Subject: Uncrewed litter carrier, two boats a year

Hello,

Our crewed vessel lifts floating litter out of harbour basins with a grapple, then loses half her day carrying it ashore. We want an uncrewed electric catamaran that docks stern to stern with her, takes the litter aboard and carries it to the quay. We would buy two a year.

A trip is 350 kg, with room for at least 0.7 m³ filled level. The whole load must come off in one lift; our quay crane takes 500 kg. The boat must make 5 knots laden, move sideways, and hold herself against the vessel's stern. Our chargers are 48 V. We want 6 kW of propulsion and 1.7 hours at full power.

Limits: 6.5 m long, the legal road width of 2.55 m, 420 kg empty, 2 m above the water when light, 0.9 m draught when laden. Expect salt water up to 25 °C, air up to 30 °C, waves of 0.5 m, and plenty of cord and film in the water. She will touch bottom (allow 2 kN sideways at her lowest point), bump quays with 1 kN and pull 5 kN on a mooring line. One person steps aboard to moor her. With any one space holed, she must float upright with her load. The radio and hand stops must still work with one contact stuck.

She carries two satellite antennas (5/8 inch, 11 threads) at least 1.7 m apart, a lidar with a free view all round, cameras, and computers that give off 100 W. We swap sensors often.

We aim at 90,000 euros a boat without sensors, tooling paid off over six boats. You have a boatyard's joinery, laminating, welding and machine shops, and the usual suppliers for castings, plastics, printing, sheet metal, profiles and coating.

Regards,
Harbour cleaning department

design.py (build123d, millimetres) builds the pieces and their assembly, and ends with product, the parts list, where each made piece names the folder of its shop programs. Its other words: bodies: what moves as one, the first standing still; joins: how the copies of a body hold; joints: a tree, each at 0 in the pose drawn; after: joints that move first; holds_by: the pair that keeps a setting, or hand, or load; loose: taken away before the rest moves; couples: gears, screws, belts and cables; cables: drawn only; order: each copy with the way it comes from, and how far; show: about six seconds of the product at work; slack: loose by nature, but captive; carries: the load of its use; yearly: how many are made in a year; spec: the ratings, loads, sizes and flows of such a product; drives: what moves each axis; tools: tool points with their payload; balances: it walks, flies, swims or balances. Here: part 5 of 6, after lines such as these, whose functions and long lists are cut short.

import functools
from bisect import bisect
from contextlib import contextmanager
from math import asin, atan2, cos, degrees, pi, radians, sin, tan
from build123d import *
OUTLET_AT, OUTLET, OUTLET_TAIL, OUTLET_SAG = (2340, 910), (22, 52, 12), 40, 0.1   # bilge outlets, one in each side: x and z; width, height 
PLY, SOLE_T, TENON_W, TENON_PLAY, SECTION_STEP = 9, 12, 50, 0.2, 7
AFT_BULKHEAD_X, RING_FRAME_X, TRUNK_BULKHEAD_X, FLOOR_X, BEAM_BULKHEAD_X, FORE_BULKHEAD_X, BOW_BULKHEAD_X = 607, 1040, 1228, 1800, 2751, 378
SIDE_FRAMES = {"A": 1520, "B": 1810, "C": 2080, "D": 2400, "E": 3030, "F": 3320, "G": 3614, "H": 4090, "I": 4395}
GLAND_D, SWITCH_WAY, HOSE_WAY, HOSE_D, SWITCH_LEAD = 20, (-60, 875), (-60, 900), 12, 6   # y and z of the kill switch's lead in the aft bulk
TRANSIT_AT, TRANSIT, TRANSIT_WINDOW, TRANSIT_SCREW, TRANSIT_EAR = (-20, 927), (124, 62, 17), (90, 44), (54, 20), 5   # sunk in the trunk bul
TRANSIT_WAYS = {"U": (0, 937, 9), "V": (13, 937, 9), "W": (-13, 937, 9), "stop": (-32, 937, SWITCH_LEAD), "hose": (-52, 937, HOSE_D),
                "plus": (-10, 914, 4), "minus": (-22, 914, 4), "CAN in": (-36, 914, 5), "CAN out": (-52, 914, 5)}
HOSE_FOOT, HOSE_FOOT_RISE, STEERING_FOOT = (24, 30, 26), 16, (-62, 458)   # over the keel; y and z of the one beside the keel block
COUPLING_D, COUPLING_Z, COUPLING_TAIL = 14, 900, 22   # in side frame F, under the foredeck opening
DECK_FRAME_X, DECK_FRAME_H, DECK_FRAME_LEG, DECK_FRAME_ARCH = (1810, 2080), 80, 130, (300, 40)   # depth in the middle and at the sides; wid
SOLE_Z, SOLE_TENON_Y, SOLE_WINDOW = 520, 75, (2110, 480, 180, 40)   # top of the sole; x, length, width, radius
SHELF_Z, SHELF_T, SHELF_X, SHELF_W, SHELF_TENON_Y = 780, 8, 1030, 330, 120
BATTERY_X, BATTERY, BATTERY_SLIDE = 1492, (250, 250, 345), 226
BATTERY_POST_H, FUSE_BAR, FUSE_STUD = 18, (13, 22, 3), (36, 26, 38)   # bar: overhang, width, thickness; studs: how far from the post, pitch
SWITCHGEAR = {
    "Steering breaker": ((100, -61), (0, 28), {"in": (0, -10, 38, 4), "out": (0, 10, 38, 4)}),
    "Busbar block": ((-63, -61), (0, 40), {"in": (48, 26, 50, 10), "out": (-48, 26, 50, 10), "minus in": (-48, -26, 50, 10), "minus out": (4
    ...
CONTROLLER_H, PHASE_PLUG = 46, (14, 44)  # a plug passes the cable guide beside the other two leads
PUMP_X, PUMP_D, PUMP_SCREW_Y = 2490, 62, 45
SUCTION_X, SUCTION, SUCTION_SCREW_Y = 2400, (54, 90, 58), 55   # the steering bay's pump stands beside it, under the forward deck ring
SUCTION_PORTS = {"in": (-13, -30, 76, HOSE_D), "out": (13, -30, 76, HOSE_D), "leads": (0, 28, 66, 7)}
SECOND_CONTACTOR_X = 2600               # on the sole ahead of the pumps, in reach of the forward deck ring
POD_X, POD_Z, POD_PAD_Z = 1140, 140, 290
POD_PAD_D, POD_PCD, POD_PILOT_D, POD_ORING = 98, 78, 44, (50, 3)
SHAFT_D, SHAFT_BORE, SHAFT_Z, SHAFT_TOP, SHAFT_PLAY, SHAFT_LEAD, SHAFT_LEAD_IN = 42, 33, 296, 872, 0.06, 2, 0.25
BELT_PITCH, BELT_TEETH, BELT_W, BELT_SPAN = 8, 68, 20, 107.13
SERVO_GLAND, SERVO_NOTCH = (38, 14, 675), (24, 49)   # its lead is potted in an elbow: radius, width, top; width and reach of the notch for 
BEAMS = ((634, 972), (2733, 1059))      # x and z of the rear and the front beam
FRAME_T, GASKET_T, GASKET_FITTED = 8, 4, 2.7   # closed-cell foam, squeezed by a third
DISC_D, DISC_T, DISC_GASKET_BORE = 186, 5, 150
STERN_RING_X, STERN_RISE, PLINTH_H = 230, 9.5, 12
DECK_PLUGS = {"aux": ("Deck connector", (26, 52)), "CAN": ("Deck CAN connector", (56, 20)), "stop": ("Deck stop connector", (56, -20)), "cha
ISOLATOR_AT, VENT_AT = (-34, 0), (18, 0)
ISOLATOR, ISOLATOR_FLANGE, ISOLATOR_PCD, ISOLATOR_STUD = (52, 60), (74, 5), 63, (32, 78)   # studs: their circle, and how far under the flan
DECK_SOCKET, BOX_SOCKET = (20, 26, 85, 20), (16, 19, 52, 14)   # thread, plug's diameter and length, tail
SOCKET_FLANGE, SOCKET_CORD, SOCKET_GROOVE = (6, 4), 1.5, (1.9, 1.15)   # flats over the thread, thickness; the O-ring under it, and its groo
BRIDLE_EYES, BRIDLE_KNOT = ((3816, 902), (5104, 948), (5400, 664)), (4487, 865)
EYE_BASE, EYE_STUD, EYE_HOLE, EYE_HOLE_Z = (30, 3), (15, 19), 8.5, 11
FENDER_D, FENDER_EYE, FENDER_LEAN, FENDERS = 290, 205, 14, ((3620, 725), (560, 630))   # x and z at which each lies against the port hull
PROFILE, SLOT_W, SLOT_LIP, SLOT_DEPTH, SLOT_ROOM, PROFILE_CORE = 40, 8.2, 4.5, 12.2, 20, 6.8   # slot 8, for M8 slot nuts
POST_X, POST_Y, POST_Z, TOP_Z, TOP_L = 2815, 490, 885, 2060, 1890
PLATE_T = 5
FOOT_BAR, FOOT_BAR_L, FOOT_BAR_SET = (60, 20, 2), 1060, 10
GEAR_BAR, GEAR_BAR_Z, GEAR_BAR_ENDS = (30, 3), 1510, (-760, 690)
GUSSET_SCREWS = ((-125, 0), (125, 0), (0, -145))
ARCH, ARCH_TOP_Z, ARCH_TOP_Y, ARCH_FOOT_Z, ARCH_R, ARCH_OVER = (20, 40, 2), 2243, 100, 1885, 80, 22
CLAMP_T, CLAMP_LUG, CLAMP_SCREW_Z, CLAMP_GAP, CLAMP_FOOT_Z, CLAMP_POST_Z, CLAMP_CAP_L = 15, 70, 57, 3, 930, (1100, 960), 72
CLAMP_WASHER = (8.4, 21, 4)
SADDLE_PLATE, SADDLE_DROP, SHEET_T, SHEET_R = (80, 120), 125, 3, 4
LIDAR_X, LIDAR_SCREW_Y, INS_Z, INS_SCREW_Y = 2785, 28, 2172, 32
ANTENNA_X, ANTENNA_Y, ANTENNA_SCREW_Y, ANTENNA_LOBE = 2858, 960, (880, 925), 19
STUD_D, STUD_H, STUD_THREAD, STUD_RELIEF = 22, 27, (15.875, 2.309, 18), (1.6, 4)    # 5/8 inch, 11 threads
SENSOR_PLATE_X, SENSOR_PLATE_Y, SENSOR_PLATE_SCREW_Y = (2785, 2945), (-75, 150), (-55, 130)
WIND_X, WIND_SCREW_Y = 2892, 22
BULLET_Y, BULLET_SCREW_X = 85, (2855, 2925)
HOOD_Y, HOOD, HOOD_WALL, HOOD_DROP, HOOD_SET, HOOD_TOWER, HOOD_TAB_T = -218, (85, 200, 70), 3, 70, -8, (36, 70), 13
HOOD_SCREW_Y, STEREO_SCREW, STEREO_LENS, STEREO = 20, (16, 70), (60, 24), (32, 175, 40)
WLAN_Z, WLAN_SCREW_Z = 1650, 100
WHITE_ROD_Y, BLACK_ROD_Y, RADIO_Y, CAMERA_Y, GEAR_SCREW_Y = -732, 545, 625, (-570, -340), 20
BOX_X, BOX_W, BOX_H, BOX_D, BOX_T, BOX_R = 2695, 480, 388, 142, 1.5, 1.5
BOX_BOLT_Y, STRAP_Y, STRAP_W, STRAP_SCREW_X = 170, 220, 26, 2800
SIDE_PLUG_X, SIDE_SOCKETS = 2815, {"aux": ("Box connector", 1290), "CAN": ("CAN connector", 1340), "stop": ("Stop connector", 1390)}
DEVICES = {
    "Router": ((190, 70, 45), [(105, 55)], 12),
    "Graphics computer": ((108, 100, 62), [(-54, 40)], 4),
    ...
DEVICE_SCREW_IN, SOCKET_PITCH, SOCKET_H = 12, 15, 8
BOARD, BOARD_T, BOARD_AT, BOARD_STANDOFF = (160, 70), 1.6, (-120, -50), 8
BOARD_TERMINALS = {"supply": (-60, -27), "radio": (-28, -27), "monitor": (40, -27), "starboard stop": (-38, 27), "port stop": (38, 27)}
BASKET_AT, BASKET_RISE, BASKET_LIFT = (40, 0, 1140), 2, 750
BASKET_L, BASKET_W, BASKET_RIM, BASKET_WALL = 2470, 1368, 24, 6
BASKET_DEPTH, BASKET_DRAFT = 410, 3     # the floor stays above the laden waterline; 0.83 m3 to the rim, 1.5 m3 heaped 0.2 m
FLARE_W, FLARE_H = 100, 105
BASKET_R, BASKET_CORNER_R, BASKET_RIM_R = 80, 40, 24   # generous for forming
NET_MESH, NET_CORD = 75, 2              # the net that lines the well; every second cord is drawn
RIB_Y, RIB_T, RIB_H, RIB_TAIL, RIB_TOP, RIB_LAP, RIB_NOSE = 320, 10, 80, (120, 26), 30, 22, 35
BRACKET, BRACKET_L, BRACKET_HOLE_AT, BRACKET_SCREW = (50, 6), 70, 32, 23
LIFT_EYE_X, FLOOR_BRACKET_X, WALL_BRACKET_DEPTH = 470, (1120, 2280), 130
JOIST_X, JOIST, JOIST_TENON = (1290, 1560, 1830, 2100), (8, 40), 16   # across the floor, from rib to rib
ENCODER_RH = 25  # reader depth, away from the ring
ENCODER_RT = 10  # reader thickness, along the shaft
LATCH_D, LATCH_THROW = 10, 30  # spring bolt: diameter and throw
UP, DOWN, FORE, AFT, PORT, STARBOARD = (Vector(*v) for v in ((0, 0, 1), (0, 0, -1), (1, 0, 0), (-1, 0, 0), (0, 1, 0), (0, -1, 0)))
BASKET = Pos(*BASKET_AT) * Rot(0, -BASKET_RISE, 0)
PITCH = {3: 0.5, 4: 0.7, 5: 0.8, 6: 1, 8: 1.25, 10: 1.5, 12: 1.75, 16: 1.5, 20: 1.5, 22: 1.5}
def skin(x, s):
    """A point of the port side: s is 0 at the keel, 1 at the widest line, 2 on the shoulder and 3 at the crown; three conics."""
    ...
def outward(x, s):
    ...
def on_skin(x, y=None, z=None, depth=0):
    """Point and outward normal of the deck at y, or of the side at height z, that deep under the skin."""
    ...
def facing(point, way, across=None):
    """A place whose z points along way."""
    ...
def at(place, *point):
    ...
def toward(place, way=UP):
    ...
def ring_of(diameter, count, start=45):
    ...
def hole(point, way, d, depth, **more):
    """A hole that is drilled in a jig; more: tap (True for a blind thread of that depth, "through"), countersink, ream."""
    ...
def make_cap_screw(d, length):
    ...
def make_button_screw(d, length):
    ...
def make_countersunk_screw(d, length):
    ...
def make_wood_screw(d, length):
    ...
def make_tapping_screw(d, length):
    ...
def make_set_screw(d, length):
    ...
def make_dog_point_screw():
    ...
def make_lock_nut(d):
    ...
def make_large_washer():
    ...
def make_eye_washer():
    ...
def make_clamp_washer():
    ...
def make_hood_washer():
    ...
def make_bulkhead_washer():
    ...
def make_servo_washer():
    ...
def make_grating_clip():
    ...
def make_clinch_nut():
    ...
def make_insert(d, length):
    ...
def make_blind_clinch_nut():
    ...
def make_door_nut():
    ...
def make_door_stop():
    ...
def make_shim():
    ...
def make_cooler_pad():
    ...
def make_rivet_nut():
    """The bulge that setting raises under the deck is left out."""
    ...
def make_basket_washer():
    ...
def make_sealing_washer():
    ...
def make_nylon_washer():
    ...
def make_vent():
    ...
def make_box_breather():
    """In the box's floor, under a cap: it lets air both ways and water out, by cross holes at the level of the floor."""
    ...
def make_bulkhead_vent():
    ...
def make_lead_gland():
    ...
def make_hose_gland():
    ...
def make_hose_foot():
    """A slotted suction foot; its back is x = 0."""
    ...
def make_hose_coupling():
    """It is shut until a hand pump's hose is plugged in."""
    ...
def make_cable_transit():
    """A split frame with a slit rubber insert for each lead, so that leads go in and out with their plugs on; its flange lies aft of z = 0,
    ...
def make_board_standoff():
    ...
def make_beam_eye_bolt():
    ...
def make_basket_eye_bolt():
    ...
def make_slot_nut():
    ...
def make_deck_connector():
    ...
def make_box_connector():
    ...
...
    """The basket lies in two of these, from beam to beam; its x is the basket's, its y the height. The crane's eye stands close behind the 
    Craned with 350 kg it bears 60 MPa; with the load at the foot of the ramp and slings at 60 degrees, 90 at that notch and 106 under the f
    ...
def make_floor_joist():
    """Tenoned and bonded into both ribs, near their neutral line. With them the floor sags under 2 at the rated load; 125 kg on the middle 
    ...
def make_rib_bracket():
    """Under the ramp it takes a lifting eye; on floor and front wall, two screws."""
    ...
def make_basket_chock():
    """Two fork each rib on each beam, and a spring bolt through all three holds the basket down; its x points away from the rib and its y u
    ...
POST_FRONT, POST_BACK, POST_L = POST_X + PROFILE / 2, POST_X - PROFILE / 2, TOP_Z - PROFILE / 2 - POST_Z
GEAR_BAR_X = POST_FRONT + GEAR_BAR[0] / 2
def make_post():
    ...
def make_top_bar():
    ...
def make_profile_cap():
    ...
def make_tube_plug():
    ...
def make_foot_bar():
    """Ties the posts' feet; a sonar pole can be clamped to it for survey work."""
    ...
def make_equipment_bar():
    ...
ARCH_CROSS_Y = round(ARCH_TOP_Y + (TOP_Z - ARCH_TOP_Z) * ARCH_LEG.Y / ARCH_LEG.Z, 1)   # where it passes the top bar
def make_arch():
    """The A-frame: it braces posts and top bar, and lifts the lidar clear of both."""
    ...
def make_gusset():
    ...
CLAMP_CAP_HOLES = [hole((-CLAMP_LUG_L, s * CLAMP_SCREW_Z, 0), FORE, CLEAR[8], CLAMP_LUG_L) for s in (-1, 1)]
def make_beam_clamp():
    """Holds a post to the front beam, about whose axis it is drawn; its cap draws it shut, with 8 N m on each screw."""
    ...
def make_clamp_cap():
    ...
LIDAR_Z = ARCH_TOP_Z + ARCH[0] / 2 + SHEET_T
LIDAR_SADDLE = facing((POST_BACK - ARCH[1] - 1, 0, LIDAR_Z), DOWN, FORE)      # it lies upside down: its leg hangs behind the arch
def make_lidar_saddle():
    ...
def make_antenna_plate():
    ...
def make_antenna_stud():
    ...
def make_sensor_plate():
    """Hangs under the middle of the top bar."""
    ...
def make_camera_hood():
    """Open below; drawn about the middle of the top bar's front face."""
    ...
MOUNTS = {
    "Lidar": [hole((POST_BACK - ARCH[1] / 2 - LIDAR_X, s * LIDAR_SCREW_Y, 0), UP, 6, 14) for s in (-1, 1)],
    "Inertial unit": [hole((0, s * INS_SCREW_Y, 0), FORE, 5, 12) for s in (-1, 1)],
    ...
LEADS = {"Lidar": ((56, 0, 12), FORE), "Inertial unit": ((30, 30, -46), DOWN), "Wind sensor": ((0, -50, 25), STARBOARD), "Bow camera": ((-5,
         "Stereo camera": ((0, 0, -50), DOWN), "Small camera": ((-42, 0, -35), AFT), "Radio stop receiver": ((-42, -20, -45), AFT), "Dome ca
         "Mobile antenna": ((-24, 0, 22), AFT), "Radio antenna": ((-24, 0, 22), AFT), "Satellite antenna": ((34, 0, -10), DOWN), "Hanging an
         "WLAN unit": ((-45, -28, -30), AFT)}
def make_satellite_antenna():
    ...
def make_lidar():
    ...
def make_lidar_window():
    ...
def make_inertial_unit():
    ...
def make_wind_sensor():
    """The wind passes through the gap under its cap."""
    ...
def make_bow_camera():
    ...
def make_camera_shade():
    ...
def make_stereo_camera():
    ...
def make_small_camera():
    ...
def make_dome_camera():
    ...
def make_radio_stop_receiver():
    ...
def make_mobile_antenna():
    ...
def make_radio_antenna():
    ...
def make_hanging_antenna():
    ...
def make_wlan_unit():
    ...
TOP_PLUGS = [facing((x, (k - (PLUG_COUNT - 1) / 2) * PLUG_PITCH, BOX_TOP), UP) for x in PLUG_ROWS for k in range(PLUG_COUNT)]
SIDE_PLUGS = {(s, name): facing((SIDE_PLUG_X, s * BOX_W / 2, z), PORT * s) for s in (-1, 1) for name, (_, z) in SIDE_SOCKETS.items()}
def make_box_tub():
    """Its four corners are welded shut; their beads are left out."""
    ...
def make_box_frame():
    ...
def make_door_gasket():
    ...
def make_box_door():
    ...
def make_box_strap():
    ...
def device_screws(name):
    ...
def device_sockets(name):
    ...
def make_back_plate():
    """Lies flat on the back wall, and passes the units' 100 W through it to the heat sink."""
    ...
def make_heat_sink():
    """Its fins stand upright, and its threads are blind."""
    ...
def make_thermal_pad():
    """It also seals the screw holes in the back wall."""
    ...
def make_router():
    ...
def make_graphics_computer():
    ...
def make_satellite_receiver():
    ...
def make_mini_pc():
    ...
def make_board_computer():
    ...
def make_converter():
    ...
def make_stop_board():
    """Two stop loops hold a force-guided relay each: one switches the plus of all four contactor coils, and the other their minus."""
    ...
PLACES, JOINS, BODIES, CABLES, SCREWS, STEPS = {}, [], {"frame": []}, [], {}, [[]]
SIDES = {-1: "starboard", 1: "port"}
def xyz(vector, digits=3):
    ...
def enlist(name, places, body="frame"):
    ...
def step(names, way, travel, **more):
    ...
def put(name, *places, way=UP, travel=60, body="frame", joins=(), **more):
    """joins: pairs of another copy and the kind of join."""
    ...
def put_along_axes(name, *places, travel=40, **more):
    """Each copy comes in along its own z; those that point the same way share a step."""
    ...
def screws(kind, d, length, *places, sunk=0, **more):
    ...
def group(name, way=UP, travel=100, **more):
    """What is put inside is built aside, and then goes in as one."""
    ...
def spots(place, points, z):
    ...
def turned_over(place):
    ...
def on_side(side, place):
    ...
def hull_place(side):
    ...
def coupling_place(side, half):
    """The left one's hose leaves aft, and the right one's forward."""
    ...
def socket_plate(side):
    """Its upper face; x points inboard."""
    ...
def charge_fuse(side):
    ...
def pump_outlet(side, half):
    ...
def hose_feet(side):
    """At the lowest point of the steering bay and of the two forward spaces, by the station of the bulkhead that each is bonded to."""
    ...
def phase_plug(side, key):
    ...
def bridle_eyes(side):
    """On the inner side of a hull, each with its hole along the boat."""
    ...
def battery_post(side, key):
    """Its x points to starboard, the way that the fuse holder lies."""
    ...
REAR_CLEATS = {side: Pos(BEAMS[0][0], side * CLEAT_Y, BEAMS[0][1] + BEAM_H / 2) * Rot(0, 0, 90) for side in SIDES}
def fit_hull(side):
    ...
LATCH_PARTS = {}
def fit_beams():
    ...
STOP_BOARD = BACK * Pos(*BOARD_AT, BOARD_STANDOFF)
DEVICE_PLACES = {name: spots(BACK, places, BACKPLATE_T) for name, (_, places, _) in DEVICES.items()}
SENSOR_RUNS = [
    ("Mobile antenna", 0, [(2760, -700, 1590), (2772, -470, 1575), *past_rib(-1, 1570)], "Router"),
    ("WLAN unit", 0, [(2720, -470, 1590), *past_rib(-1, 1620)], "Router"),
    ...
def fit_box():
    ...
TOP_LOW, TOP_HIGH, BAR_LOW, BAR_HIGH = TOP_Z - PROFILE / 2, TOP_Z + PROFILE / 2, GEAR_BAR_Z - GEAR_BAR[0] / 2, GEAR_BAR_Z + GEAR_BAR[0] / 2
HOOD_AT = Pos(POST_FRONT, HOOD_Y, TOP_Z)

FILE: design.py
SENSORS = {
    "Lidar": [Pos(LIDAR_X, 0, LIDAR_Z)],
    "Inertial unit": [Pos(LIDAR_SADDLE.position.X - SHEET_R, 0, INS_Z)],
    "Satellite antenna": [Pos(ANTENNA_X, side * ANTENNA_Y, TOP_HIGH + PLATE_T + STUD_H) for side in SIDES],
    "Wind sensor": [Pos(WIND_X, 0, TOP_LOW)],
    "Bow camera": [Pos(POST_X, BULLET_Y, TOP_LOW - PLATE_T)],
    "Hanging antenna": [Pos(POST_X, 0, TOP_LOW - PLATE_T)],
    "Stereo camera": [HOOD_AT * Pos(STEREO_SCREW[0], 0, -HOOD_DROP - HOOD_WALL)],
    "WLAN unit": [Pos(POST_X, -POST_Y - PROFILE / 2, WLAN_Z)],
    "Mobile antenna": [Pos(GEAR_BAR_X, WHITE_ROD_Y, BAR_HIGH)],
    "Radio antenna": [Pos(GEAR_BAR_X, BLACK_ROD_Y, BAR_HIGH)],
    "Dome camera": [Pos(GEAR_BAR_X, 0, BAR_HIGH)],
    "Small camera": [Pos(GEAR_BAR_X, y, BAR_LOW) for y in CAMERA_Y],
    "Radio stop receiver": [Pos(GEAR_BAR_X, RADIO_Y, BAR_LOW)],
}


def mount(name, way, d, length, grip, front=None):
    """Puts a sensor on, and its screws from the far side of what carries it; front is its second part, in another material."""
    names = enlist(name, SENSORS[name]) + (enlist(front, SENSORS[name]) if front else [])
    step(names, way, 90)
    screws("Cap", d, length, *[place * facing(h["at"] - h["along"] * grip, -h["along"]) for place in SENSORS[name] for h in MOUNTS[name]], sunk=GEAR_BAR[0])


def profile(name, place, way, end, travel):
    """Puts a slotted profile in; returns it with the step at which its slot nuts are slid in from one end."""
    return put(name, place, way=way), step([], end, travel)


def slot_nuts(bar, *faces):
    """faces: places on the profile's face, z pointing out of it."""
    nuts = bar[1]
    nuts["put"] += enlist("Slot nut", [facing(at(face, 0, 0, -SLOT_LIP), toward(face), nuts["from"]) for face in faces])


def slot_screws(bar, grip, length, *faces):
    slot_nuts(bar, *faces)
    screws("Cap", 8, length, *[face * Pos(0, 0, grip) for face in faces], sunk=ARCH[1])


def fit_gantry():
    clamps = {side: Pos(BEAMS[1][0], side * (POST_Y + (PROFILE + CLAMP_T) / 2), BEAMS[1][1]) * Location(Plane.XZ) for side in SIDES}
    with group("gantry", FORE, 260):
        top = profile("Top bar", Pos(POST_X, 0, TOP_Z), UP, PORT, TOP_L + 30)
        put_along_axes("Profile cap", *[facing((POST_X, side * TOP_L / 2, TOP_Z), PORT * side, FORE) for side in SIDES], joins=[(top[0], "press")])
        posts = {side: profile("Post", Pos(POST_X, side * POST_Y, POST_Z), DOWN, DOWN, POST_L + 30) for side in SIDES}
        for side, upright in posts.items():
            corner = facing((POST_FRONT, side * POST_Y, TOP_Z), FORE, PORT)
            put("Gusset", corner, way=FORE)
            slot_screws(top, PLATE_T, 16, *spots(corner, GUSSET_SCREWS[:2], 0))
            slot_screws(upright, PLATE_T, 16, *spots(corner, GUSSET_SCREWS[2:], 0))
        put("Foot bar", Pos(POST_X + FOOT_BAR_SET, 0, POST_Z - FOOT_BAR[1] / 2), way=DOWN)
        screws("Cap", 8, 20, *[facing((POST_X, side * POST_Y, POST_Z - FOOT_BAR[2]), DOWN) for side in SIDES], sunk=FOOT_BAR[1])
        with group("arch with the lidar", AFT):
            put("Arch", Pos(POST_BACK - ARCH[1] / 2, 0, ARCH_TOP_Z))
            put("Lidar saddle", LIDAR_SADDLE, travel=140)
            mount("Lidar", UP, 6, 16, ARCH[2] + SHEET_T, "Lidar window")
            mount("Inertial unit", FORE, 5, 12, SHEET_T)
        with group("equipment bar", FORE, 120):
            bar = put("Equipment bar", Pos(GEAR_BAR_X, 0, GEAR_BAR_Z))
            put_along_axes("Tube plug", *[facing((GEAR_BAR_X, y, GEAR_BAR_Z), PORT * y, FORE) for y in GEAR_BAR_ENDS], joins=[(bar, "press")])
            for name, way in (("Mobile antenna", UP), ("Radio antenna", UP), ("Dome camera", UP), ("Small camera", DOWN), ("Radio stop receiver", DOWN)):
                mount(name, way, 6, 12, GEAR_BAR[1])
        for side, upright in posts.items():
            y = side * POST_Y
            slot_screws(upright, ARCH[2], 12, facing((POST_BACK, y, ARCH_FOOT_Z), AFT))
            slot_screws(top, ARCH[2], 12, facing((POST_BACK, side * ARCH_CROSS_Y, TOP_Z), AFT))
            slot_screws(upright, GEAR_BAR[1], 14, facing((POST_FRONT, y, GEAR_BAR_Z), FORE))
            put("Beam clamp", clamps[side], way=PORT * side)
            faces = [facing((POST_X, y + side * PROFILE / 2, z), PORT * side) for z in CLAMP_POST_Z]
            put_along_axes("Clamp washer", *[face * Pos(0, 0, CLAMP_T) for face in faces])
            slot_screws(upright, CLAMP_T + CLAMP_WASHER[2], 30, *faces)
            with group(f"{SIDES[side]} antenna plate"):
                put("Antenna plate", Pos(POST_X, side * ANTENNA_Y, TOP_HIGH + PLATE_T / 2) * Rot(90 - 90 * side, 0, 0))
                put("Antenna stud", Pos(ANTENNA_X, side * ANTENNA_Y, TOP_HIGH + PLATE_T))
                screws("Cap", 8, 16, facing((ANTENNA_X, side * ANTENNA_Y, TOP_HIGH), DOWN))
            slot_screws(top, PLATE_T, 16, *[Pos(POST_X, side * along, TOP_HIGH) for along in ANTENNA_SCREW_Y])
        put("Satellite antenna", *SENSORS["Satellite antenna"])
        put("Sensor plate", Pos(0, 0, TOP_LOW), way=DOWN)
        slot_screws(top, PLATE_T, 16, *[facing((POST_X, y, TOP_LOW), DOWN) for y in SENSOR_PLATE_SCREW_Y])
        mount("Bow camera", DOWN, 6, 16, PLATE_T, "Camera shade")
        mount("Wind sensor", FORE, 6, 16, PLATE_T)
        slot_nuts(top, facing((POST_X, 0, TOP_LOW), DOWN))
        put("Hanging antenna", *SENSORS["Hanging antenna"], way=DOWN)
        with group("stereo camera in its hood", FORE, 120):
            put("Camera hood", HOOD_AT)
            mount("Stereo camera", DOWN, 4, 10, HOOD_WALL)
        faces = [HOOD_AT * facing((0, s * HOOD_SCREW_Y, 0), FORE) for s in (-1, 1)]
        put_along_axes("Hood washer", *[face * Pos(0, 0, HOOD_TAB_T) for face in faces])
        slot_screws(top, HOOD_TAB_T + 2, 25, *faces)
        put("WLAN unit", *SENSORS["WLAN unit"], way=STARBOARD)
        slot_screws(posts[-1], PLATE_T, 16, *[SENSORS["WLAN unit"][0] * facing((0, 0, s * WLAN_SCREW_Z), STARBOARD) for s in (-1, 1)])
    put("Clamp cap", *clamps.values(), way=AFT, travel=90)
    screws("Cap", 8, 80, *[place * facing(h["at"], AFT) for place in clamps.values() for h in CLAMP_CAP_HOLES], path=[[-100, 0, 0], [0, 0, 1400]])
    screws("Cap", 6, 8, *[Pos(GEAR_BAR_X, side * STRAP_Y, BAR_LOW + GEAR_BAR[1]) for side in SIDES], sunk=GEAR_BAR[0])

def fit_basket():
    """Its ribs lie on the two beams, bolted between the chocks. With the four spring bolts drawn and at rest it is craned off by the two eyes on its ramp and two shackles
    in the ribs' heads, all of them clear of the load, and swung aft once the ribs are clear."""
    with group("basket", UP, BASKET_LIFT, aside={bolt: [0, side * LATCH_THROW, 0] for (side, _), (_, bolt) in LATCH_PARTS.items()}):
        put("Basket", BASKET, body="basket")
        with group("cradle", toward(BASKET, DOWN), 520):
            ribs = {side: BASKET * Pos(0, side * RIB_Y, 0) * Location(Plane.XZ) for side in SIDES}
            first = put("Basket rib", ribs[-1], body="basket")
            joists = put("Floor joist", *[BASKET * facing((x, 0, JOIST_TOP), FORE, PORT) for x in JOIST_X], way=PORT, body="basket", joins=[(first, "glue")])
            put("Basket rib", ribs[1], way=PORT, body="basket", joins=[(joist, "glue") for joist in joists])
            for side in SIDES:
                put("Rib bracket", *[BASKET * seat for seat in EYE_BRACKETS[side] + WALL_BRACKETS[side]], way=PORT * side, body="basket")
                screws("Cap", 8, 16, *[BASKET * p for p in rib_screws(side)], body="basket")
        bolts = [BASKET * p for p in WALL_BOLTS]
        put_along_axes("Basket washer", *bolts, body="basket")
        screws("Button", 6, 14, *[p * Pos(0, 0, 1.6) for p in bolts], body="basket")
        eyes = [BASKET * p for p in LIFT_EYES]
        put_along_axes("Large washer", *eyes, body="basket")
        put_along_axes("Basket eye bolt", *[p * Pos(0, 0, 3) for p in eyes], body="basket")
        put_along_axes("Lock nut M12", *[turned_over(p) * Pos(0, 0, BASKET_WALL + BRACKET[1]) for p in eyes], body="basket")


def fender_place(x, z):
    point, normal = on_skin(x, z=z)
    return hull_place(1) * Pos(point + normal * (FENDER_D / 2 + 1)) * Rot(FENDER_LEAN, 0, 0)


FENDER_PLACES = {name: fender_place(*place) for name, place in zip(("bow fender", "stern fender"), FENDERS)}
DRIVES = {}
for each in SIDES:
    with group(f"{SIDES[each]} hull", PORT * each):
        DRIVES[each] = fit_hull(each)
fit_beams()
fit_box()
fit_gantry()
fit_basket()
for each in FENDER_PLACES:
    put("Fender", FENDER_PLACES[each], way=PORT, body=each)


# ---------------------------------------------------------------- cables, cords and hose
def cable(d, *corners, finish="black rubber", radius=None, on="frame", last_on=None):
    """Runs straight from corner to corner and rounds each one, by five diameters where there is room."""
    points = [Vector(p) for p in corners]
    points = [points[0], *[b for a, b, c in zip(points, points[1:], points[2:]) if (b - a).get_angle(c - b) > 0.1], points[-1]]
    runs = [b - a for a, b in zip(points, points[1:])]
    halves = [0, *[tan(radians(a.get_angle(b)) / 2) for a, b in zip(runs, runs[1:])], 0]
    through = [(points[0], runs[0])]
    for k in range(1, len(runs)):
        fits = min(0.98 * runs[j].length / (halves[j] + halves[j + 1]) for j in (k - 1, k))
        cut = halves[k] * min(radius or 5 * d, fits)
        through += [(points[k] - runs[k - 1].normalized() * cut, runs[k - 1]), (points[k] + runs[k].normalized() * cut, runs[k])]
    through.append((points[-1], runs[-1]))
    CABLES.append({"d": d, "finish": finish, "through": [[last_on if last_on and k == len(through) - 1 else on, xyz(p, 2), xyz(way.normalized())] for k, (p, way) in enumerate(through)]})


def level(point, z):
    return Vector(point.X, point.Y, z)


def wire_hull(side):
    hull, plate, red = hull_place(side), socket_plate(side), "red rubber"
    plugs = {key: plate * Pos(*point) for key, (_, point) in DECK_PLUGS.items()}
    tails = {key: place * Pos(0, 0, -DECK_SOCKET[3]) for key, place in plugs.items()}
    tails |= {key: plate * Pos(*ISOLATOR_AT) * Pos(*ISOLATOR_STUDS[key], -ISOLATOR_STUD[1]) for key in ("battery", "drive")}

    def terminal(name, key):
        return at(hull * GEAR_PLACES[name], *SWITCHGEAR[name][2][key][:3])

    def battery(key):
        return battery_post(side, key).position

    def bridge(d, a, b, z, **more):
        cable(d, a, level(a, z), level(b, z), b, **more)

    def to_deck(d, way, key, aside=0, **more):
        """Runs on level from the last point of its way, and rises to the socket plate."""
        end = at(tails[key], 0, aside, 0)
        cable(d, *way, level(end, way[-1].Z), end, **more)

    def lane(y, z):
        """Between the battery and the side frames."""
        return [at(hull, BATTERY_X - 20, y, z), at(hull, DECK_FRAME_X[1] + 40, y, z)]

    def beside_battery(start, y, z):
        return [start, level(start, z), *lane(y, z)]

    def over_battery(start, z, low):
        return [start, level(start, z), level(start + FORE * 190, z), level(start + FORE * 280, low)]

    def transit(key):
        """Straight through its insert, from the steering bay to the battery bay."""
        y, z, d = TRANSIT_WAYS[key]
        return [at(hull, TRUNK_BULKHEAD_X - TRANSIT[2] - 3 * d - 6, y, z), at(hull, TRUNK_BULKHEAD_X + TRANSIT[2] + 3 * d + 6, y, z)]

    def from_driver(key):
        start = terminal("Steering driver", key)
        return [start, level(start, TRANSIT_WAYS[key][1] - 20), *transit(key)]

    def to_plate(name, key):
        return [level(terminal(name, key), 800), terminal(name, key)]

    def hose_foot(x):
        return [at(hose_feet(side)[x], HOSE_FOOT[0] / 2, 0, HOSE_FOOT[2] + rise) for rise in (16, 100)]

    def to_outlet(start, half):
        near, tail = (at(pump_outlet(side, half), 0, 0, -OUTLET_TAIL - out) for out in (70, 0))
        cable(HOSE_D, start, level(start, 680), level(near, 780), near, tail)

    main, *pump_fuses = (at(battery_post(side, "plus"), FUSE_STUD[0] + k * FUSE_STUD[1], 0, FUSE_STUD[2]) for k in range(3))
    to_deck(10, over_battery(main, 958, 880), "battery", finish=red)
    to_deck(10, beside_battery(terminal("Busbar block", "in"), -138, 765), "drive", finish=red)
    bridge(10, terminal("Busbar block", "out"), terminal("Contactor", "in"), 655, finish=red)
    # the second contactor lies between the first and the controller; its leads pass the battery on the port side
    second = {key: at(hull, SECOND_CONTACTOR_X + x, y, SOLE_Z + top) for key, (x, y, top, _) in SWITCHGEAR["Contactor"][2].items()}
    plus = terminal("Motor controller", "plus")
    for way, key, z in ((beside_battery(terminal("Contactor", "out"), 138, 765), "in", 765),
                        ([plus, level(plus, 790), at(hull, 1380, 138, 790), *lane(138, 790)], "out", 790)):
        cable(10, *way, at(hull, SECOND_CONTACTOR_X - 60, 110, z), level(second[key], z), second[key], finish=red)
    for aside, z in ((-2.5, 800), (2.5, 812)):                        # its coil, and its mirror contact
        bridge(4, second["coil"] + FORE * aside, at(tails["stop"], 0, 0, 0) + PORT * 7 + FORE * aside, z)
    bridge(10, battery("minus"), terminal("Busbar block", "minus in"), 925)
    bridge(10, terminal("Busbar block", "minus out"), terminal("Motor controller", "minus"), 675)
    bridge(4, terminal("Motor controller", "aux"), terminal("Steering breaker", "in"), 690, finish=red)
    cable(4, *from_driver("plus"), *to_plate("Steering breaker", "out"), finish=red)
    cable(4, *from_driver("minus"), *to_plate("Busbar block", "steering minus"))
    bridge(5, battery("CAN"), terminal("Motor controller", "CAN out"), 908)
    cable(5, *from_driver("CAN out"), *to_plate("Motor controller", "CAN in"))
    to_deck(5, [*from_driver("CAN in"), *lane(-138, 830)], "CAN")
    to_deck(4, beside_battery(terminal("Busbar block", "aux plus"), -138, 725), "aux", 4, finish=red)
    to_deck(4, beside_battery(terminal("Busbar block", "aux minus"), -138, 740), "aux", -4)
    to_deck(5, beside_battery(terminal("Contactor", "coil"), 138, 740), "stop", 4)
    to_deck(7, beside_battery(terminal("Busbar block", "charge minus"), -136, 700), "charge", 4)
    bridge(7, at(charge_fuse(side), FUSE_STUD[0], 0, FUSE_STUD[2]), at(tails["charge"], 0, -4, 0), 915, finish=red)
    switch = hull * STERN * Pos(0, 0, PLINTH_H + GASKET_FITTED + DISC_T - 45)
    to_deck(SWITCH_LEAD, [switch.position, at(switch, 0, 0, -60), *[at(hull, AFT_BULKHEAD_X + u, *SWITCH_WAY) for u in (-150, 150)], at(hull, RING_FRAME_X + 40, *TRANSIT_WAYS["stop"][:2]),
                          transit("stop")[1], *lane(-138, 850)], "stop", -4)

    # each pump has its own fuse, its own return, and an alarm core to the CAN plug
    suction = {key: at(hull, SUCTION_X + x, y, SOLE_Z + top) for key, (x, y, top, _) in SUCTION_PORTS.items()}
    for k, (fuse, end) in enumerate(zip(pump_fuses, (at(hull, PUMP_X - 16, 0, SOLE_Z + 58), suction["leads"]))):
        for start, aside, finish in ((fuse, 2.5, red), (battery("minus") + FORE * 6 + PORT * (8 * k - 4), -2.5, "black rubber")):
            cable(4, *over_battery(start, 945, 800 - 15 * k), level(end + PORT * aside, 800 - 15 * k), end + PORT * aside, finish=finish)
        bridge(3, end + FORE * 3.5, at(tails["CAN"], 0, 12 * k - 6, 0), 860 + 15 * k, finish="grey rubber")
    to_outlet(at(hull, PUMP_X + 12, 0, SOLE_Z + 72), side)
    to_outlet(suction["out"], -side)
    slit, (aft, fore) = -SHELF_W / 2 - HOSE_D, transit("hose")
    cable(HOSE_D, *hose_foot(TRUNK_BULKHEAD_X), at(hull, POD_X + 45, slit, 720), at(hull, POD_X, slit, 870), aft, fore, *lane(-136, 800), level(suction["in"] + AFT * 120, 800),
          level(suction["in"], 740), suction["in"], radius=40)
    for half, way in ((1, hose_foot(BEAM_BULKHEAD_X)), (-1, [*hose_foot(FORE_BULKHEAD_X), *[at(hull, FORE_BULKHEAD_X + u, *HOSE_WAY) for u in (110, -230)]])):
        cable(HOSE_D, *way, *[at(coupling_place(side, half), 0, 0, -PLY - COUPLING_TAIL - out) for out in (70, 0)])

    # the phases twist over the whole length of the shaft
    for key, (u, v) in zip("UVW", ring_of(12, 3, 0)):
        plug, (y, z, d) = phase_plug(side, key), TRANSIT_WAYS[key]
        cable(d, at(plug, 0, 0, PHASE_PLUG[1]), at(plug, 0, 0, 200), transit(key)[1], at(hull, POD_X + u, y, z), at(hull, POD_X + u, v, SHAFT_TOP), at(hull, POD_X + u, v, POD_PAD_Z - 3),
              finish="orange rubber", radius=36, last_on=f"{SIDES[side]} pod")
    end, (reach, _, top) = terminal("Steering driver", "servo"), SERVO_GLAND
    cable(8, *[at(hull, POD_X - reach, BELT_SPAN + v, z) for v, z in ((0, top), (0, 798), (50, 798), (50, 895))], level(end, 895), end, radius=24)
    start, reader = terminal("Steering driver", "encoder"), at(hull, POD_X, -READER_FACE - ENCODER_RH - 4, ENCODER_Z + ENCODER_RT / 2)
    cable(5, start, level(start, 860), level(reader + STARBOARD * 36, 860), reader + STARBOARD * 36, reader)

    for k, (name, (_, z)) in enumerate(SIDE_SOCKETS.items()):
        lane = side * (385 + 20 * k)
        cable(8, at(plugs[name], 0, 0, DECK_SOCKET[2]), at(plugs[name], 0, 0, 150 + 12 * k), (2600, side * (770 - 10 * k), 1200 + 10 * k), (2715 + 11 * k, side * 650, 1114),
              (2735 + 12 * k, side * 530, 1150), (2755 + 10 * k, side * 455, 1175), (SIDE_PLUG_X, lane, 1225), (SIDE_PLUG_X, lane, z), at(SIDE_PLUGS[side, name], 0, 0, BOX_SOCKET[2]),
              radius=60, finish=("black rubber", "grey rubber", "black rubber")[k])

    aft, high, low = bridle_eyes(side)
    knot = hull * on_side(-side, Pos(on_skin(BRIDLE_KNOT[0], z=BRIDLE_KNOT[1], depth=-2 * EYE_HOLE_Z)[0]))
    cable(7, at(aft, 0, 0, EYE_HOLE_Z), at(aft, -side * 60, 0, EYE_HOLE_Z), knot.position, at(high, side * 60, 0, EYE_HOLE_Z), at(high, 0, 0, EYE_HOLE_Z), finish="white plastic")
    cable(7, *[p + DOWN * 7 for p in (at(aft, -side * 20, 0, EYE_HOLE_Z), at(aft, -side * 60, 0, EYE_HOLE_Z), knot.position)], finish="white plastic")      # the after leg is doubled
    cable(7, knot.position, at(low, side * 60, 0, EYE_HOLE_Z), at(low, 0, 0, EYE_HOLE_Z), finish="white plastic")


def lead(name, k=0, out=35):
    """A sensor's plug, and the point so far out from it."""
    point, way = LEADS[name]
    return [at(SENSORS[name][k], *point), at(SENSORS[name][k], *(Vector(point) + way * out))]


def wire_gantry():
    for k, ((name, copy, way, _), plug) in enumerate(zip(SENSOR_RUNS, TOP_PLUGS)):
        cable(6, *lead(name, copy, 25 if name == "Small camera" else 50), *way, at(plug, 0, 0, 130 + 12 * (k % 4)), at(plug, 0, 0, BOX_SOCKET[2]), radius=100)
    socket = at(SENSORS["Radio stop receiver"][0], -42, 20, -45)
    cable(5, *lead("Radio antenna"), socket + Vector(-50, 0, 60), socket + AFT * 50, socket)


def tie_fenders():
    bow, stern, x = hull_place(1) * FORE_CLEAT, REAR_CLEATS[1], FENDERS[0][0] + 70
    ways = ([at(bow, 0, 0, 16), at(bow, 0, 60, 16), at(hull_place(1), *(skin(x, 2) + outward(x, 2) * 22))],
            [at(stern, 0, 0, 16), at(stern, 0, 60, 16), at(stern, 150, 85, 0), at(stern, 215, 135, -120)])
    for (name, fender), way, end in zip(FENDER_PLACES.items(), ways, (1, -1)):
        cable(10, *way, at(fender, end * 65, 0, FENDER_EYE), at(fender, 0, 0, FENDER_EYE), radius=35, last_on=name)


def line_basket():
    """The net in the well: cords from side to side under the load, and others round the walls."""
    gap, floor = 1.5 * NET_CORD, -BASKET_DEPTH

    def wall(z):
        return BASKET_SIDE[1][0] + BASKET_LEAN * (z + FLARE_H) - gap

    def cord(*points):
        cable(NET_CORD, *[at(BASKET, *p) for p in points], finish="#e0a040 plastic", radius=BASKET_CORNER_R, on="basket")

    stations = range(FLOOR_BRACKET_X[0] - NET_MESH, FLOOR_BRACKET_X[1] + NET_MESH, NET_MESH)
    for x in stations:
        cord((x, -wall(-FLARE_H), -FLARE_H), (x, -wall(floor), floor + gap), (x, wall(floor), floor + gap), (x, wall(-FLARE_H), -FLARE_H))
    for z in range(-FLARE_H - NET_MESH, floor + NET_MESH, -NET_MESH):
        front = BASKET_L - BASKET_RIM + BASKET_LEAN * z - gap
        cord((stations[0], -wall(z), z), (front, -wall(z), z), (front, wall(z), z), (stations[0], wall(z), z))


def wire_box():
    """Inside the box every lead rises from its socket to just behind the door, and crosses there."""
    sockets = {name: [p for place in places for p in spots(place, device_sockets(name), DEVICES[name][0][2] + SOCKET_H)] for name, places in DEVICE_PLACES.items()}
    sockets["Board computer"], sockets["Drive computer"] = sockets["Board computer"][:5], sockets["Board computer"][5:]
    sockets |= {name: [STOP_BOARD * Pos(*place, BOARD_T + 12)] for name, place in BOARD_TERMINALS.items()}

    def socket(name):
        point = sockets[name].pop(0).position
        return [Vector(BOX_X + BOX_D - 8 - 5 * (len(CABLES) % 6), point.Y, point.Z), point]

    def from_plug(plug, name, d=4):
        turn, (front, end) = at(plug, 0, 0, -45), socket(name)
        cable(d, at(plug, 0, 0, -BOX_SOCKET[3]), turn, *([Vector(front.X, turn.Y, turn.Z)] if front.X - turn.X > 50 else []), front, end, finish="grey rubber")

    for (*_, name), plug in zip(SENSOR_RUNS, TOP_PLUGS):
        from_plug(plug, name, 6 if name == "radio" else 4)
    for side, word in SIDES.items():
        from_plug(SIDE_PLUGS[side, "aux"], "Converter", 7)
        from_plug(SIDE_PLUGS[side, "CAN"], "Drive computer")
        from_plug(SIDE_PLUGS[side, "stop"], f"{word} stop", 6)
    for name in ("Satellite receiver", "supply", "Graphics computer", "Board computer", "Drive computer", "Router", "Mini PC"):
        cable(4, *socket("Converter")[::-1], *socket(name), finish="red rubber")
    for name in ("Graphics computer", "Board computer", "Drive computer", "Mini PC"):
        cable(4, *socket("Router")[::-1], *socket(name), finish="blue rubber")
    for start, name in (("Satellite receiver", "Board computer"), ("monitor", "Drive computer")):
        cable(4, *socket(start)[::-1], *socket(name), finish="grey rubber")


for each in SIDES:
    wire_hull(each)
wire_gantry()
wire_box()
tie_fenders()
line_basket()


def copies(name, piece):
    return [place * piece for place in PLACES[name]]


if __name__ == "__main__":
    assembly = Compound(children=[
        *copies("Sole", make_sole()),  # Sole
        *copies("Floor", make_floor()),  # Floor
        *copies("Trunk bulkhead", make_trunk_bulkhead()),  # Trunk bulkhead
        *copies("Beam bulkhead", make_beam_bulkhead()),  # Beam bulkhead
        *copies("Steering shelf", make_steering_shelf()),  # Steering shelf
        *copies("Ring frame", make_ring_frame()),  # Ring frame
        *copies("Keel block", make_keel_block()),  # Keel block
        *copies("Keel cooler", make_keel_cooler()),  # Keel cooler
        *copies("Cooler block", make_cooler_block()),  # Cooler block
        *copies("Keel strap", make_keel_strap()),  # Keel strap
        *copies("Aft bulkhead", make_aft_bulkhead()),  # Aft bulkhead
        *copies("Fore bulkhead", make_fore_bulkhead()),  # Fore bulkhead
        *copies("Bow bulkhead", make_bow_bulkhead()),  # Bow bulkhead
        *copies("Bulkhead vent", make_bulkhead_vent()),  # Bulkhead vent
        *copies("Lead gland", make_lead_gland()),  # Lead gland
        *copies("Hose gland", make_hose_gland()),  # Hose gland
        *copies("Hose foot", make_hose_foot()),  # Hose foot
        *copies("Cable transit", make_cable_transit()),  # Cable transit
        *copies("Trunk head", make_trunk_head()),  # Trunk head
        *copies("Button screw M6x16", make_button_screw(6, 16)),  # Button screw M6x16
        *copies("Stop block", make_stop_block()),  # Stop block
        *copies("Cap screw M8x30", make_cap_screw(8, 30)),  # Cap screw M8x30
        *copies("Upper bush", make_upper_bush()),  # Upper bush
        *copies("Trunk", make_trunk()),  # Trunk
        *copies("Lower bush", make_lower_bush()),  # Lower bush
        *copies("Shaft flange", make_shaft_flange()),  # Shaft flange
        *copies("Steering shaft", make_steering_shaft()),  # Steering shaft
        *copies("Pod O-ring", make_o_ring(*POD_ORING)),  # Pod O-ring
        *copies("Pod", make_pod()),  # Pod
        *copies("Pod rotor", make_pod_rotor()),  # Pod rotor
        *copies("Cap screw M8x20", make_cap_screw(8, 20)),  # Cap screw M8x20
        *copies("Anode", make_anode()),  # Anode
        *copies("Cap screw M6x16", make_cap_screw(6, 16)),  # Cap screw M6x16
        *copies("Lip seal", make_lip_seal()),  # Lip seal
        *copies("Shim", make_shim()),  # Shim
        *copies("Thrust washer", make_thrust_washer()),  # Thrust washer
        *copies("Collar", make_collar()),  # Collar
        *copies("Dog point screw", make_dog_point_screw()),  # Dog point screw
        *copies("Encoder ring", make_encoder_ring()),  # Encoder ring
        *copies("Set screw M4x8", make_set_screw(4, 8)),  # Set screw M4x8
        *copies("Reader standoff", make_reader_standoff()),  # Reader standoff
        *copies("Encoder reader", make_encoder_reader()),  # Encoder reader
        *copies("Cap screw M3x12", make_cap_screw(3, 12)),  # Cap screw M3x12
        *copies("Shaft pulley", make_shaft_pulley()),  # Shaft pulley
        *copies("Cable guide", make_cable_guide()),  # Cable guide
        *copies("Servo pillar", make_servo_pillar()),  # Servo pillar
        *copies("Servo", make_servo_case()),  # Servo
        *copies("Servo output", make_servo_output()),  # Servo output
        *copies("Servo plate", make_servo_plate()),  # Servo plate
        *copies("Cap screw M5x16", make_cap_screw(5, 16)),  # Cap screw M5x16
        *copies("Servo pulley", make_servo_pulley()),  # Servo pulley
        *copies("Set screw M6x10", make_set_screw(6, 10)),  # Set screw M6x10
        *copies("Belt", make_belt()),  # Belt
        *copies("Servo washer", make_servo_washer()),  # Servo washer
        *copies("Cap screw M6x55", make_cap_screw(6, 55)),  # Cap screw M6x55
        *copies("Belt guard", make_belt_guard()),  # Belt guard
        *copies("Cap screw M5x14", make_cap_screw(5, 14)),  # Cap screw M5x14
        *copies("Steering driver", make_steering_driver()),  # Steering driver
        *copies("Cap screw M5x10", make_cap_screw(5, 10)),  # Cap screw M5x10
        *copies("Battery tray", make_battery_tray()),  # Battery tray
        *copies("Clinch nut", make_clinch_nut()),  # Clinch nut
        *copies("Wood screw 4x14", make_wood_screw(4, 14)),  # Wood screw 4x14
        *copies("Bilge pump", make_bilge_pump()),  # Bilge pump
        *copies("Suction pump", make_suction_pump()),  # Suction pump
        *copies("Second contactor", make_contactor()),  # Second contactor
        *copies("Tapping screw 4.2x16", make_tapping_screw(4.2, 16)),  # Tapping screw 4.2x16
        *copies("Left inner shell", make_left_inner_shell()),  # Left inner shell
        *copies("Beam backing", make_beam_backing()),  # Beam backing
        *copies("Bulkhead washer", make_bulkhead_washer()),  # Bulkhead washer
        *copies("Side frame A", make_side_frame_a()),  # Side frame A
        *copies("Side frame B", make_side_frame_b()),  # Side frame B
        *copies("Side frame C", make_side_frame_c()),  # Side frame C
        *copies("Side frame D", make_side_frame_d()),  # Side frame D
        *copies("Side frame E", make_side_frame_e()),  # Side frame E
        *copies("Side frame F", make_side_frame_f()),  # Side frame F
        *copies("Side frame G", make_side_frame_g()),  # Side frame G
        *copies("Side frame H", make_side_frame_h()),  # Side frame H
        *copies("Side frame I", make_side_frame_i()),  # Side frame I
        *copies("Hose coupling", make_hose_coupling()),  # Hose coupling
        *copies("Bridle eye", make_bridle_eye()),  # Bridle eye
        *copies("Eye washer", make_eye_washer()),  # Eye washer
        *copies("Lock nut M10", make_lock_nut(10)),  # Lock nut M10
        *copies("Transom strap", make_transom_strap()),  # Transom strap
        *copies("Stern strap", make_stern_strap()),  # Stern strap
        *copies("Afterdeck strap", make_afterdeck_strap()),  # Afterdeck strap
        *copies("Foredeck strap", make_foredeck_strap()),  # Foredeck strap
        *copies("Bow strap", make_bow_strap()),  # Bow strap
        *copies("Forefoot strap", make_forefoot_strap()),  # Forefoot strap
        *copies("Stemhead strap", make_stemhead_strap()),  # Stemhead strap
        *copies("Stem knee", make_stem_knee()),  # Stem knee
        *copies("King plank", make_king_plank()),  # King plank
        *copies("Aft deck frame", make_aft_deck_frame()),  # Aft deck frame
        *copies("Fore deck frame", make_fore_deck_frame()),  # Fore deck frame
        *copies("Cleat pad", make_cleat_pad()),  # Cleat pad
        *copies("Cleat backing", make_cleat_backing()),  # Cleat backing
        *copies("Right shell", make_right_shell()),  # Right shell
        *copies("Pump outlet", make_pump_outlet()),  # Pump outlet
        *copies("Connector nut", make_connector_nut()),  # Connector nut
        *copies("Left bow foam", make_left_bow_foam()),  # Left bow foam
        *copies("Left frame bed", make_left_frame_bed()),  # Left frame bed
        *copies("Right bow foam", make_right_bow_foam()),  # Right bow foam
        *copies("Right frame bed", make_right_frame_bed()),  # Right frame bed
        *copies("Hatch frame", make_hatch_frame()),  # Hatch frame
        *copies("Insert M5", make_insert(5, 8)),  # Insert M5
        *copies("Ring base", make_ring_base()),  # Ring base
        *copies("Stern plinth", make_stern_plinth()),  # Stern plinth
        *copies("Battery", make_battery()),  # Battery
        *copies("Cap screw M6x14", make_cap_screw(6, 14)),  # Cap screw M6x14
        *copies("Power plate", make_power_plate()),  # Power plate
        *copies("Cooler pad", make_cooler_pad()),  # Cooler pad
        *copies("Steering breaker", make_steering_breaker()),  # Steering breaker
        *copies("Busbar block", make_busbar_block()),  # Busbar block
        *copies("Contactor", make_contactor()),  # Contactor
        *copies("Motor controller", make_motor_controller()),  # Motor controller
        *copies("Phase plug", make_phase_plug()),  # Phase plug
        *copies("Fuse", make_fuse()),  # Fuse
        *copies("Cap screw M8x12", make_cap_screw(8, 12)),  # Cap screw M8x12
        *copies("Hatch gasket", make_hatch_gasket()),  # Hatch gasket
        *copies("Hatch lid", make_hatch_lid()),  # Hatch lid
        *copies("Button screw M5x20", make_button_screw(5, 20)),  # Button screw M5x20
        *copies("Ring gasket", make_ring_gasket()),  # Ring gasket
        *copies("Socket plate", make_socket_plate()),  # Socket plate
        *copies("Isolator", make_isolator()),  # Isolator
        *copies("Button screw M4x10", make_button_screw(4, 10)),  # Button screw M4x10
        *copies("Vent", make_vent()),  # Vent

        *copies("Deck O-ring", make_o_ring(DECK_SOCKET[0], SOCKET_CORD)),  # Deck O-ring
        *copies("Deck connector", make_deck_connector()),  # Deck connector
        *copies("Deck CAN connector", make_deck_connector()),  # Deck CAN connector
        *copies("Deck stop connector", make_deck_connector()),  # Deck stop connector
        *copies("Charge connector", make_deck_connector()),  # Charge connector
        *copies("Charge fuse", make_charge_fuse()),  # Charge fuse
        *copies("Deck ring", make_deck_ring()),  # Deck ring
        *copies("Switch plate", make_switch_plate()),  # Switch plate
        *copies("Kill switch", make_kill_switch()),  # Kill switch
        *copies("Rivet nut", make_rivet_nut()),  # Rivet nut
        *copies("Cover gasket", make_cover_gasket()),  # Cover gasket
        *copies("Foredeck cover", make_foredeck_cover()),  # Foredeck cover
        *copies("Button screw M4x20", make_button_screw(4, 20)),  # Button screw M4x20
        *copies("Cleat", make_cleat()),  # Cleat
        *copies("Countersunk screw M6x70", make_countersunk_screw(6, 70)),  # Countersunk screw M6x70
        *copies("Rub rail", make_rub_rail()),  # Rub rail
        *copies("Rail strip", make_rail_strip()),  # Rail strip
        *copies("Wood screw 3x16", make_wood_screw(3, 16)),  # Wood screw 3x16
        *copies("Stem guard", make_stem_guard()),  # Stem guard
        *copies("Aft grating foot", make_aft_grating_foot()),  # Aft grating foot
        *copies("Insert M6", make_insert(6, 10)),  # Insert M6
        *copies("Fore grating foot", make_fore_grating_foot()),  # Fore grating foot
        *copies("Grating bearer", make_grating_bearer()),  # Grating bearer
        *copies("Grating", make_grating()),  # Grating
        *copies("Grating clip", make_grating_clip()),  # Grating clip
        *copies("Cap screw M6x70", make_cap_screw(6, 70)),  # Cap screw M6x70
        *copies("Left shell", make_left_shell()),  # Left shell
        *copies("Right inner shell", make_right_inner_shell()),  # Right inner shell
        *copies("Beam saddle", make_beam_saddle()),  # Beam saddle
        *copies("Rear beam", make_rear_beam()),  # Rear beam
        *copies("Cap screw M10x110", make_cap_screw(10, 110)),  # Cap screw M10x110
        *copies("Beam eye bolt", make_beam_eye_bolt()),  # Beam eye bolt
        *copies("Basket chock", make_basket_chock()),  # Basket chock
        *copies("Rear latch barrel", make_latch_barrel()),  # Rear latch barrel
        *copies("Rear latch bolt", make_rear_latch_bolt()),  # Rear latch bolt
        *copies("Front latch barrel", make_latch_barrel()),  # Front latch barrel
        *copies("Front latch bolt", make_front_latch_bolt()),  # Front latch bolt
        *copies("Front beam", make_front_beam()),  # Front beam
        *copies("Countersunk screw M6x50", make_countersunk_screw(6, 50)),  # Countersunk screw M6x50
        *copies("Box tub", make_box_tub()),  # Box tub
        *copies("Blind clinch nut", make_blind_clinch_nut()),  # Blind clinch nut
        *copies("Box frame", make_box_frame()),  # Box frame
        *copies("Door nut", make_door_nut()),  # Door nut
        *copies("Box breather", make_box_breather()),  # Box breather
        *copies("Breather nut", make_breather_nut()),  # Breather nut
        *copies("Box strap", make_box_strap()),  # Box strap
        *copies("Cap screw M6x12", make_cap_screw(6, 12)),  # Cap screw M6x12
        *copies("Box O-ring", make_o_ring(BOX_SOCKET[0], SOCKET_CORD)),  # Box O-ring
        *copies("Coax connector", make_box_connector()),  # Coax connector
        *copies("Data connector", make_box_connector()),  # Data connector
        *copies("Sensor connector", make_box_connector()),  # Sensor connector
        *copies("Radio connector", make_box_connector()),  # Radio connector
        *copies("Box connector", make_box_connector()),  # Box connector
        *copies("CAN connector", make_box_connector()),  # CAN connector
        *copies("Stop connector", make_box_connector()),  # Stop connector
        *copies("Cap screw M8x100", make_cap_screw(8, 100)),  # Cap screw M8x100
        *copies("Sealing washer", make_sealing_washer()),  # Sealing washer
        *copies("Lock nut M8", make_lock_nut(8)),  # Lock nut M8
        *copies("Thermal pad", make_thermal_pad()),  # Thermal pad
        *copies("Heat sink", make_heat_sink()),  # Heat sink
        *copies("Back plate", make_back_plate()),  # Back plate
        *copies("Board standoff", make_board_standoff()),  # Board standoff
        *copies("Stop board", make_stop_board()),  # Stop board
        *copies("Cap screw M3x8", make_cap_screw(3, 8)),  # Cap screw M3x8
        *copies("Router", make_router()),  # Router
        *copies("Graphics computer", make_graphics_computer()),  # Graphics computer
        *copies("Satellite receiver", make_satellite_receiver()),  # Satellite receiver
        *copies("Mini PC", make_mini_pc()),  # Mini PC
        *copies("Board computer", make_board_computer()),  # Board computer
        *copies("Converter", make_converter()),  # Converter
        *copies("Countersunk screw M4x8", make_countersunk_screw(4, 8)),  # Countersunk screw M4x8
        *copies("Door gasket", make_door_gasket()),  # Door gasket
        *copies("Door stop", make_door_stop()),  # Door stop
        *copies("Box door", make_box_door()),  # Box door
        *copies("Nylon washer", make_nylon_washer()),  # Nylon washer
        *copies("Button screw M5x16", make_button_screw(5, 16)),  # Button screw M5x16
        *copies("Top bar", make_top_bar()),  # Top bar
        *copies("Profile cap", make_profile_cap()),  # Profile cap
        *copies("Post", make_post()),  # Post
        *copies("Gusset", make_gusset()),  # Gusset
        *copies("Slot nut", make_slot_nut()),  # Slot nut
        *copies("Cap screw M8x16", make_cap_screw(8, 16)),  # Cap screw M8x16
        *copies("Foot bar", make_foot_bar()),  # Foot bar
        *copies("Arch", make_arch()),  # Arch
        *copies("Lidar saddle", make_lidar_saddle()),  # Lidar saddle
        *copies("Lidar", make_lidar()),  # Lidar
        *copies("Lidar window", make_lidar_window()),  # Lidar window
        *copies("Inertial unit", make_inertial_unit()),  # Inertial unit
        *copies("Cap screw M5x12", make_cap_screw(5, 12)),  # Cap screw M5x12
        *copies("Equipment bar", make_equipment_bar()),  # Equipment bar
        *copies("Tube plug", make_tube_plug()),  # Tube plug
        *copies("Mobile antenna", make_mobile_antenna()),  # Mobile antenna
        *copies("Radio antenna", make_radio_antenna()),  # Radio antenna
        *copies("Dome camera", make_dome_camera()),  # Dome camera
        *copies("Small camera", make_small_camera()),  # Small camera
        *copies("Radio stop receiver", make_radio_stop_receiver()),  # Radio stop receiver
        *copies("Cap screw M8x14", make_cap_screw(8, 14)),  # Cap screw M8x14
        *copies("Beam clamp", make_beam_clamp()),  # Beam clamp
        *copies("Clamp washer", make_clamp_washer()),  # Clamp washer
        *copies("Antenna plate", make_antenna_plate()),  # Antenna plate
        *copies("Antenna stud", make_antenna_stud()),  # Antenna stud
        *copies("Satellite antenna", make_satellite_antenna()),  # Satellite antenna
        *copies("Sensor plate", make_sensor_plate()),  # Sensor plate
        *copies("Bow camera", make_bow_camera()),  # Bow camera
        *copies("Camera shade", make_camera_shade()),  # Camera shade
        *copies("Wind sensor", make_wind_sensor()),  # Wind sensor
        *copies("Hanging antenna", make_hanging_antenna()),  # Hanging antenna
        *copies("Camera hood", make_camera_hood()),  # Camera hood
        *copies("Stereo camera", make_stereo_camera()),  # Stereo camera
        *copies("Cap screw M4x10", make_cap_screw(4, 10)),  # Cap screw M4x10
        *copies("Hood washer", make_hood_washer()),  # Hood washer
        *copies("Cap screw M8x25", make_cap_screw(8, 25)),  # Cap screw M8x25
        *copies("WLAN unit", make_wlan_unit()),  # WLAN unit
        *copies("Clamp cap", make_clamp_cap()),  # Clamp cap
        *copies("Cap screw M8x80", make_cap_screw(8, 80)),  # Cap screw M8x80
        *copies("Cap screw M6x8", make_cap_screw(6, 8)),  # Cap screw M6x8
        *copies("Basket", make_basket()),  # Basket
        *copies("Basket rib", make_basket_rib()),  # Basket rib
        *copies("Floor joist", make_floor_joist()),  # Floor joist
        *copies("Rib bracket", make_rib_bracket()),  # Rib bracket
        *copies("Basket washer", make_basket_washer()),  # Basket washer
        *copies("Button screw M6x14", make_button_screw(6, 14)),  # Button screw M6x14
        *copies("Large washer", make_large_washer()),  # Large washer
        *copies("Basket eye bolt", make_basket_eye_bolt()),  # Basket eye bolt
        *copies("Lock nut M12", make_lock_nut(12)),  # Lock nut M12
        *copies("Fender", make_fender()),  # Fender
    ])

# ---------------------------------------------------------------- the product
ORANGE, RED, BRIGHT, BLACK, WHITE = "#ff8a1e plastic", "#c8281e plastic", "aluminium", "black plastic", "white plastic"
MADE = {
    ("ASA", ORANGE): ["Left shell", "Right shell", "Left inner shell", "Right inner shell", "Foredeck cover", "Hatch frame", "Ring base", "King plank",
                      "Keel strap", "Transom strap", "Stern strap", "Afterdeck strap", "Foredeck strap", "Bow strap", "Forefoot strap", "Stemhead strap"],
    ("ASA", "#f3e3a0 plastic"): ["Basket"],
    ("ASA", WHITE): ["Hatch lid"],
    ("aluminium 5052-H32", "black anodised"): ["Socket plate", "Switch plate", "Basket chock"],
    ("PA12", RED): ["Deck ring", "Stern plinth"],
    ("PA12", BLACK): ["Beam saddle", "Belt guard", "Keel block", "Cooler block", "Cleat pad", "Stem knee"],
    ("PA12", "light grey plastic"): ["Aft grating foot", "Fore grating foot"],
    ("PA12", "#9fd08c plastic"): ["Camera hood"],
    ("acetal (POM)", WHITE): ["Upper bush", "Lower bush", "Thrust washer", "Cable guide"],
    ("foam", "black rubber"): ["Hatch gasket", "Ring gasket", "Door gasket"],
    ("foam", "#b85f14 plastic"): ["Cover gasket"],
    ("plywood", "plywood"): ["Sole", "Floor", "Ring frame", "Aft bulkhead", "Trunk bulkhead", "Beam bulkhead", "Fore bulkhead", "Bow bulkhead", "Aft deck frame", "Fore deck frame",
                             *[f"Side frame {key}" for key in SIDE_FRAMES]],
    ("aluminium 5052-H32", BRIGHT): ["Steering shelf", "Servo plate", "Battery tray", "Power plate", "Gusset", "Beam clamp", "Clamp cap", "Lidar saddle", "Antenna plate", "Sensor plate",
                                     "Cleat backing", "Box strap", "Back plate", "Stop block"],
    ("aluminium 6061-T6", BRIGHT): ["Trunk", "Trunk head", "Keel cooler", "Servo pillar", "Antenna stud", "Basket rib", "Floor joist", "Rib bracket"],
    ("aluminium 6063-T6", BRIGHT): ["Post", "Top bar", "Foot bar", "Equipment bar", "Arch", "Rail strip"],
    ("aluminium 6063-T6", "black anodised"): ["Rear beam", "Front beam", "Grating bearer"],
    ("stainless steel 316", "stainless steel"): ["Steering shaft", "Shaft flange", "Collar", "Beam backing", "Bridle eye", "Box tub", "Box frame", "Box door"],
    ("FR4", "green plastic"): ["Stop board"],
}


def thread(d, start, end, male=False, pitch=None):
    return {"male": male, "d": d, "pitch": pitch or PITCH[d], "from": xyz(start), "to": xyz(end)}


def threads_of(holes):
    return [thread(h["d"], h["at"], h["at"] + h["along"] * h["depth"]) for h in holes if h.get("tap", True)]


def shank_thread(d, length, pitch=None):
    return [thread(d, (0, 0, 0), (0, 0, -length), True, pitch)]


def bought(name, grams, finish, material="plastic", threads=(), **more):
    return {"bought": name, "grams": grams, "finish": finish, "material": material, **({"threads": list(threads)} if threads else {}), **more}


def sensor(piece, name, grams, finish, material="plastic"):
    return {piece: bought(name, grams, finish, material, threads_of(MOUNTS[piece]))}


def computer(piece, name, grams, finish):
    return {piece: bought(name, grams, finish, "aluminium", threads_of([hole((*p, 0), UP, 4, 8) for p in device_screws(piece)]))}


A4 = ("stainless steel", "stainless steel 316")
THRUSTER, SERVO = "rim-drive pod motor 48 V 3 kW, water-lubricated", "brushless servo motor 48 V 120 W with 40:1 planetary gearhead, brake and encoder, IP67, with a potted lead and plug"
ENCODER, LIDAR, BOW_CAMERA = "magnetic encoder ring and reader 81, bore 42, 4 mm poles, absolute 14 bit", "lidar 64 lines 24 V 18 W, IP68", "network camera 24 V 6 W with sun shade, IP67"
# no plug fits the socket of another circuit
DECK_KINDS = {"Deck connector": "2 poles, key A, 60 V 20 A", "Charge connector": "3 poles, key D, shrouded, 60 V 20 A", "Deck CAN connector": "5 poles, key B, screened",
              "Deck stop connector": "8 poles, key C, 24 V 2 A"}
BOX_KINDS = {"Box connector": "2 poles, key A, 60 V 16 A", "CAN connector": "5 poles, key B, screened", "Stop connector": "8 poles, key C, 24 V 2 A",
             "Radio connector": "8 poles, key D, 24 V 2 A", "Sensor connector": "7 poles, key E, screened, 24 V 2 A", "Data connector": "8 poles, X-coded, screened, 10 Gbit/s with power"}
BOUGHT = {
    **{name: {"bought": standard, "finish": A4[0]} for name, standard in SCREWS.items()},
    "Lock nut M8": {"bought": "ISO7040 M8", "finish": A4[0]},
    "Lock nut M10": {"bought": "ISO7040 M10", "finish": A4[0]},
    "Lock nut M12": {"bought": "ISO7040 M12", "finish": A4[0]},
    "Clinch nut": {"bought": "CLINCH M6", "finish": A4[0]},
    "Servo washer": {"bought": "ISO7089 M6", "finish": A4[0]},
    "Nylon washer": {"bought": "NYLON M5"},
    "Board standoff": {"bought": "STANDOFF M3x8", "finish": A4[0]},
    "Insert M5": {"bought": "INSERT M5x8"},
    "Insert M6": {"bought": "INSERT M6x10"},
    "Pod O-ring": {"bought": "ORING 50x3", "material": "rubber NBR"},
    "Deck O-ring": {"bought": "ORING 20x1.5", "material": "rubber NBR"},
    "Box O-ring": {"bought": "ORING 16x1.5", "material": "rubber NBR"},
    "Dog point screw": bought("set screw with dog point ISO 4028 M8x16, A4", 5, *A4, shank_thread(8, 12)),
    "Large washer": bought("large washer ISO 7093 12, A4", 22, *A4),
    "Eye washer": bought("large washer ISO 7093 10, A4", 12, *A4),
    "Clamp washer": bought("heavy washer DIN 7349 8, A4", 9, *A4),
    "Hood washer": bought("large washer ISO 7093 8, A4", 6, *A4),
    "Bulkhead washer": bought("large washer ISO 7093 8, A4", 6, *A4),
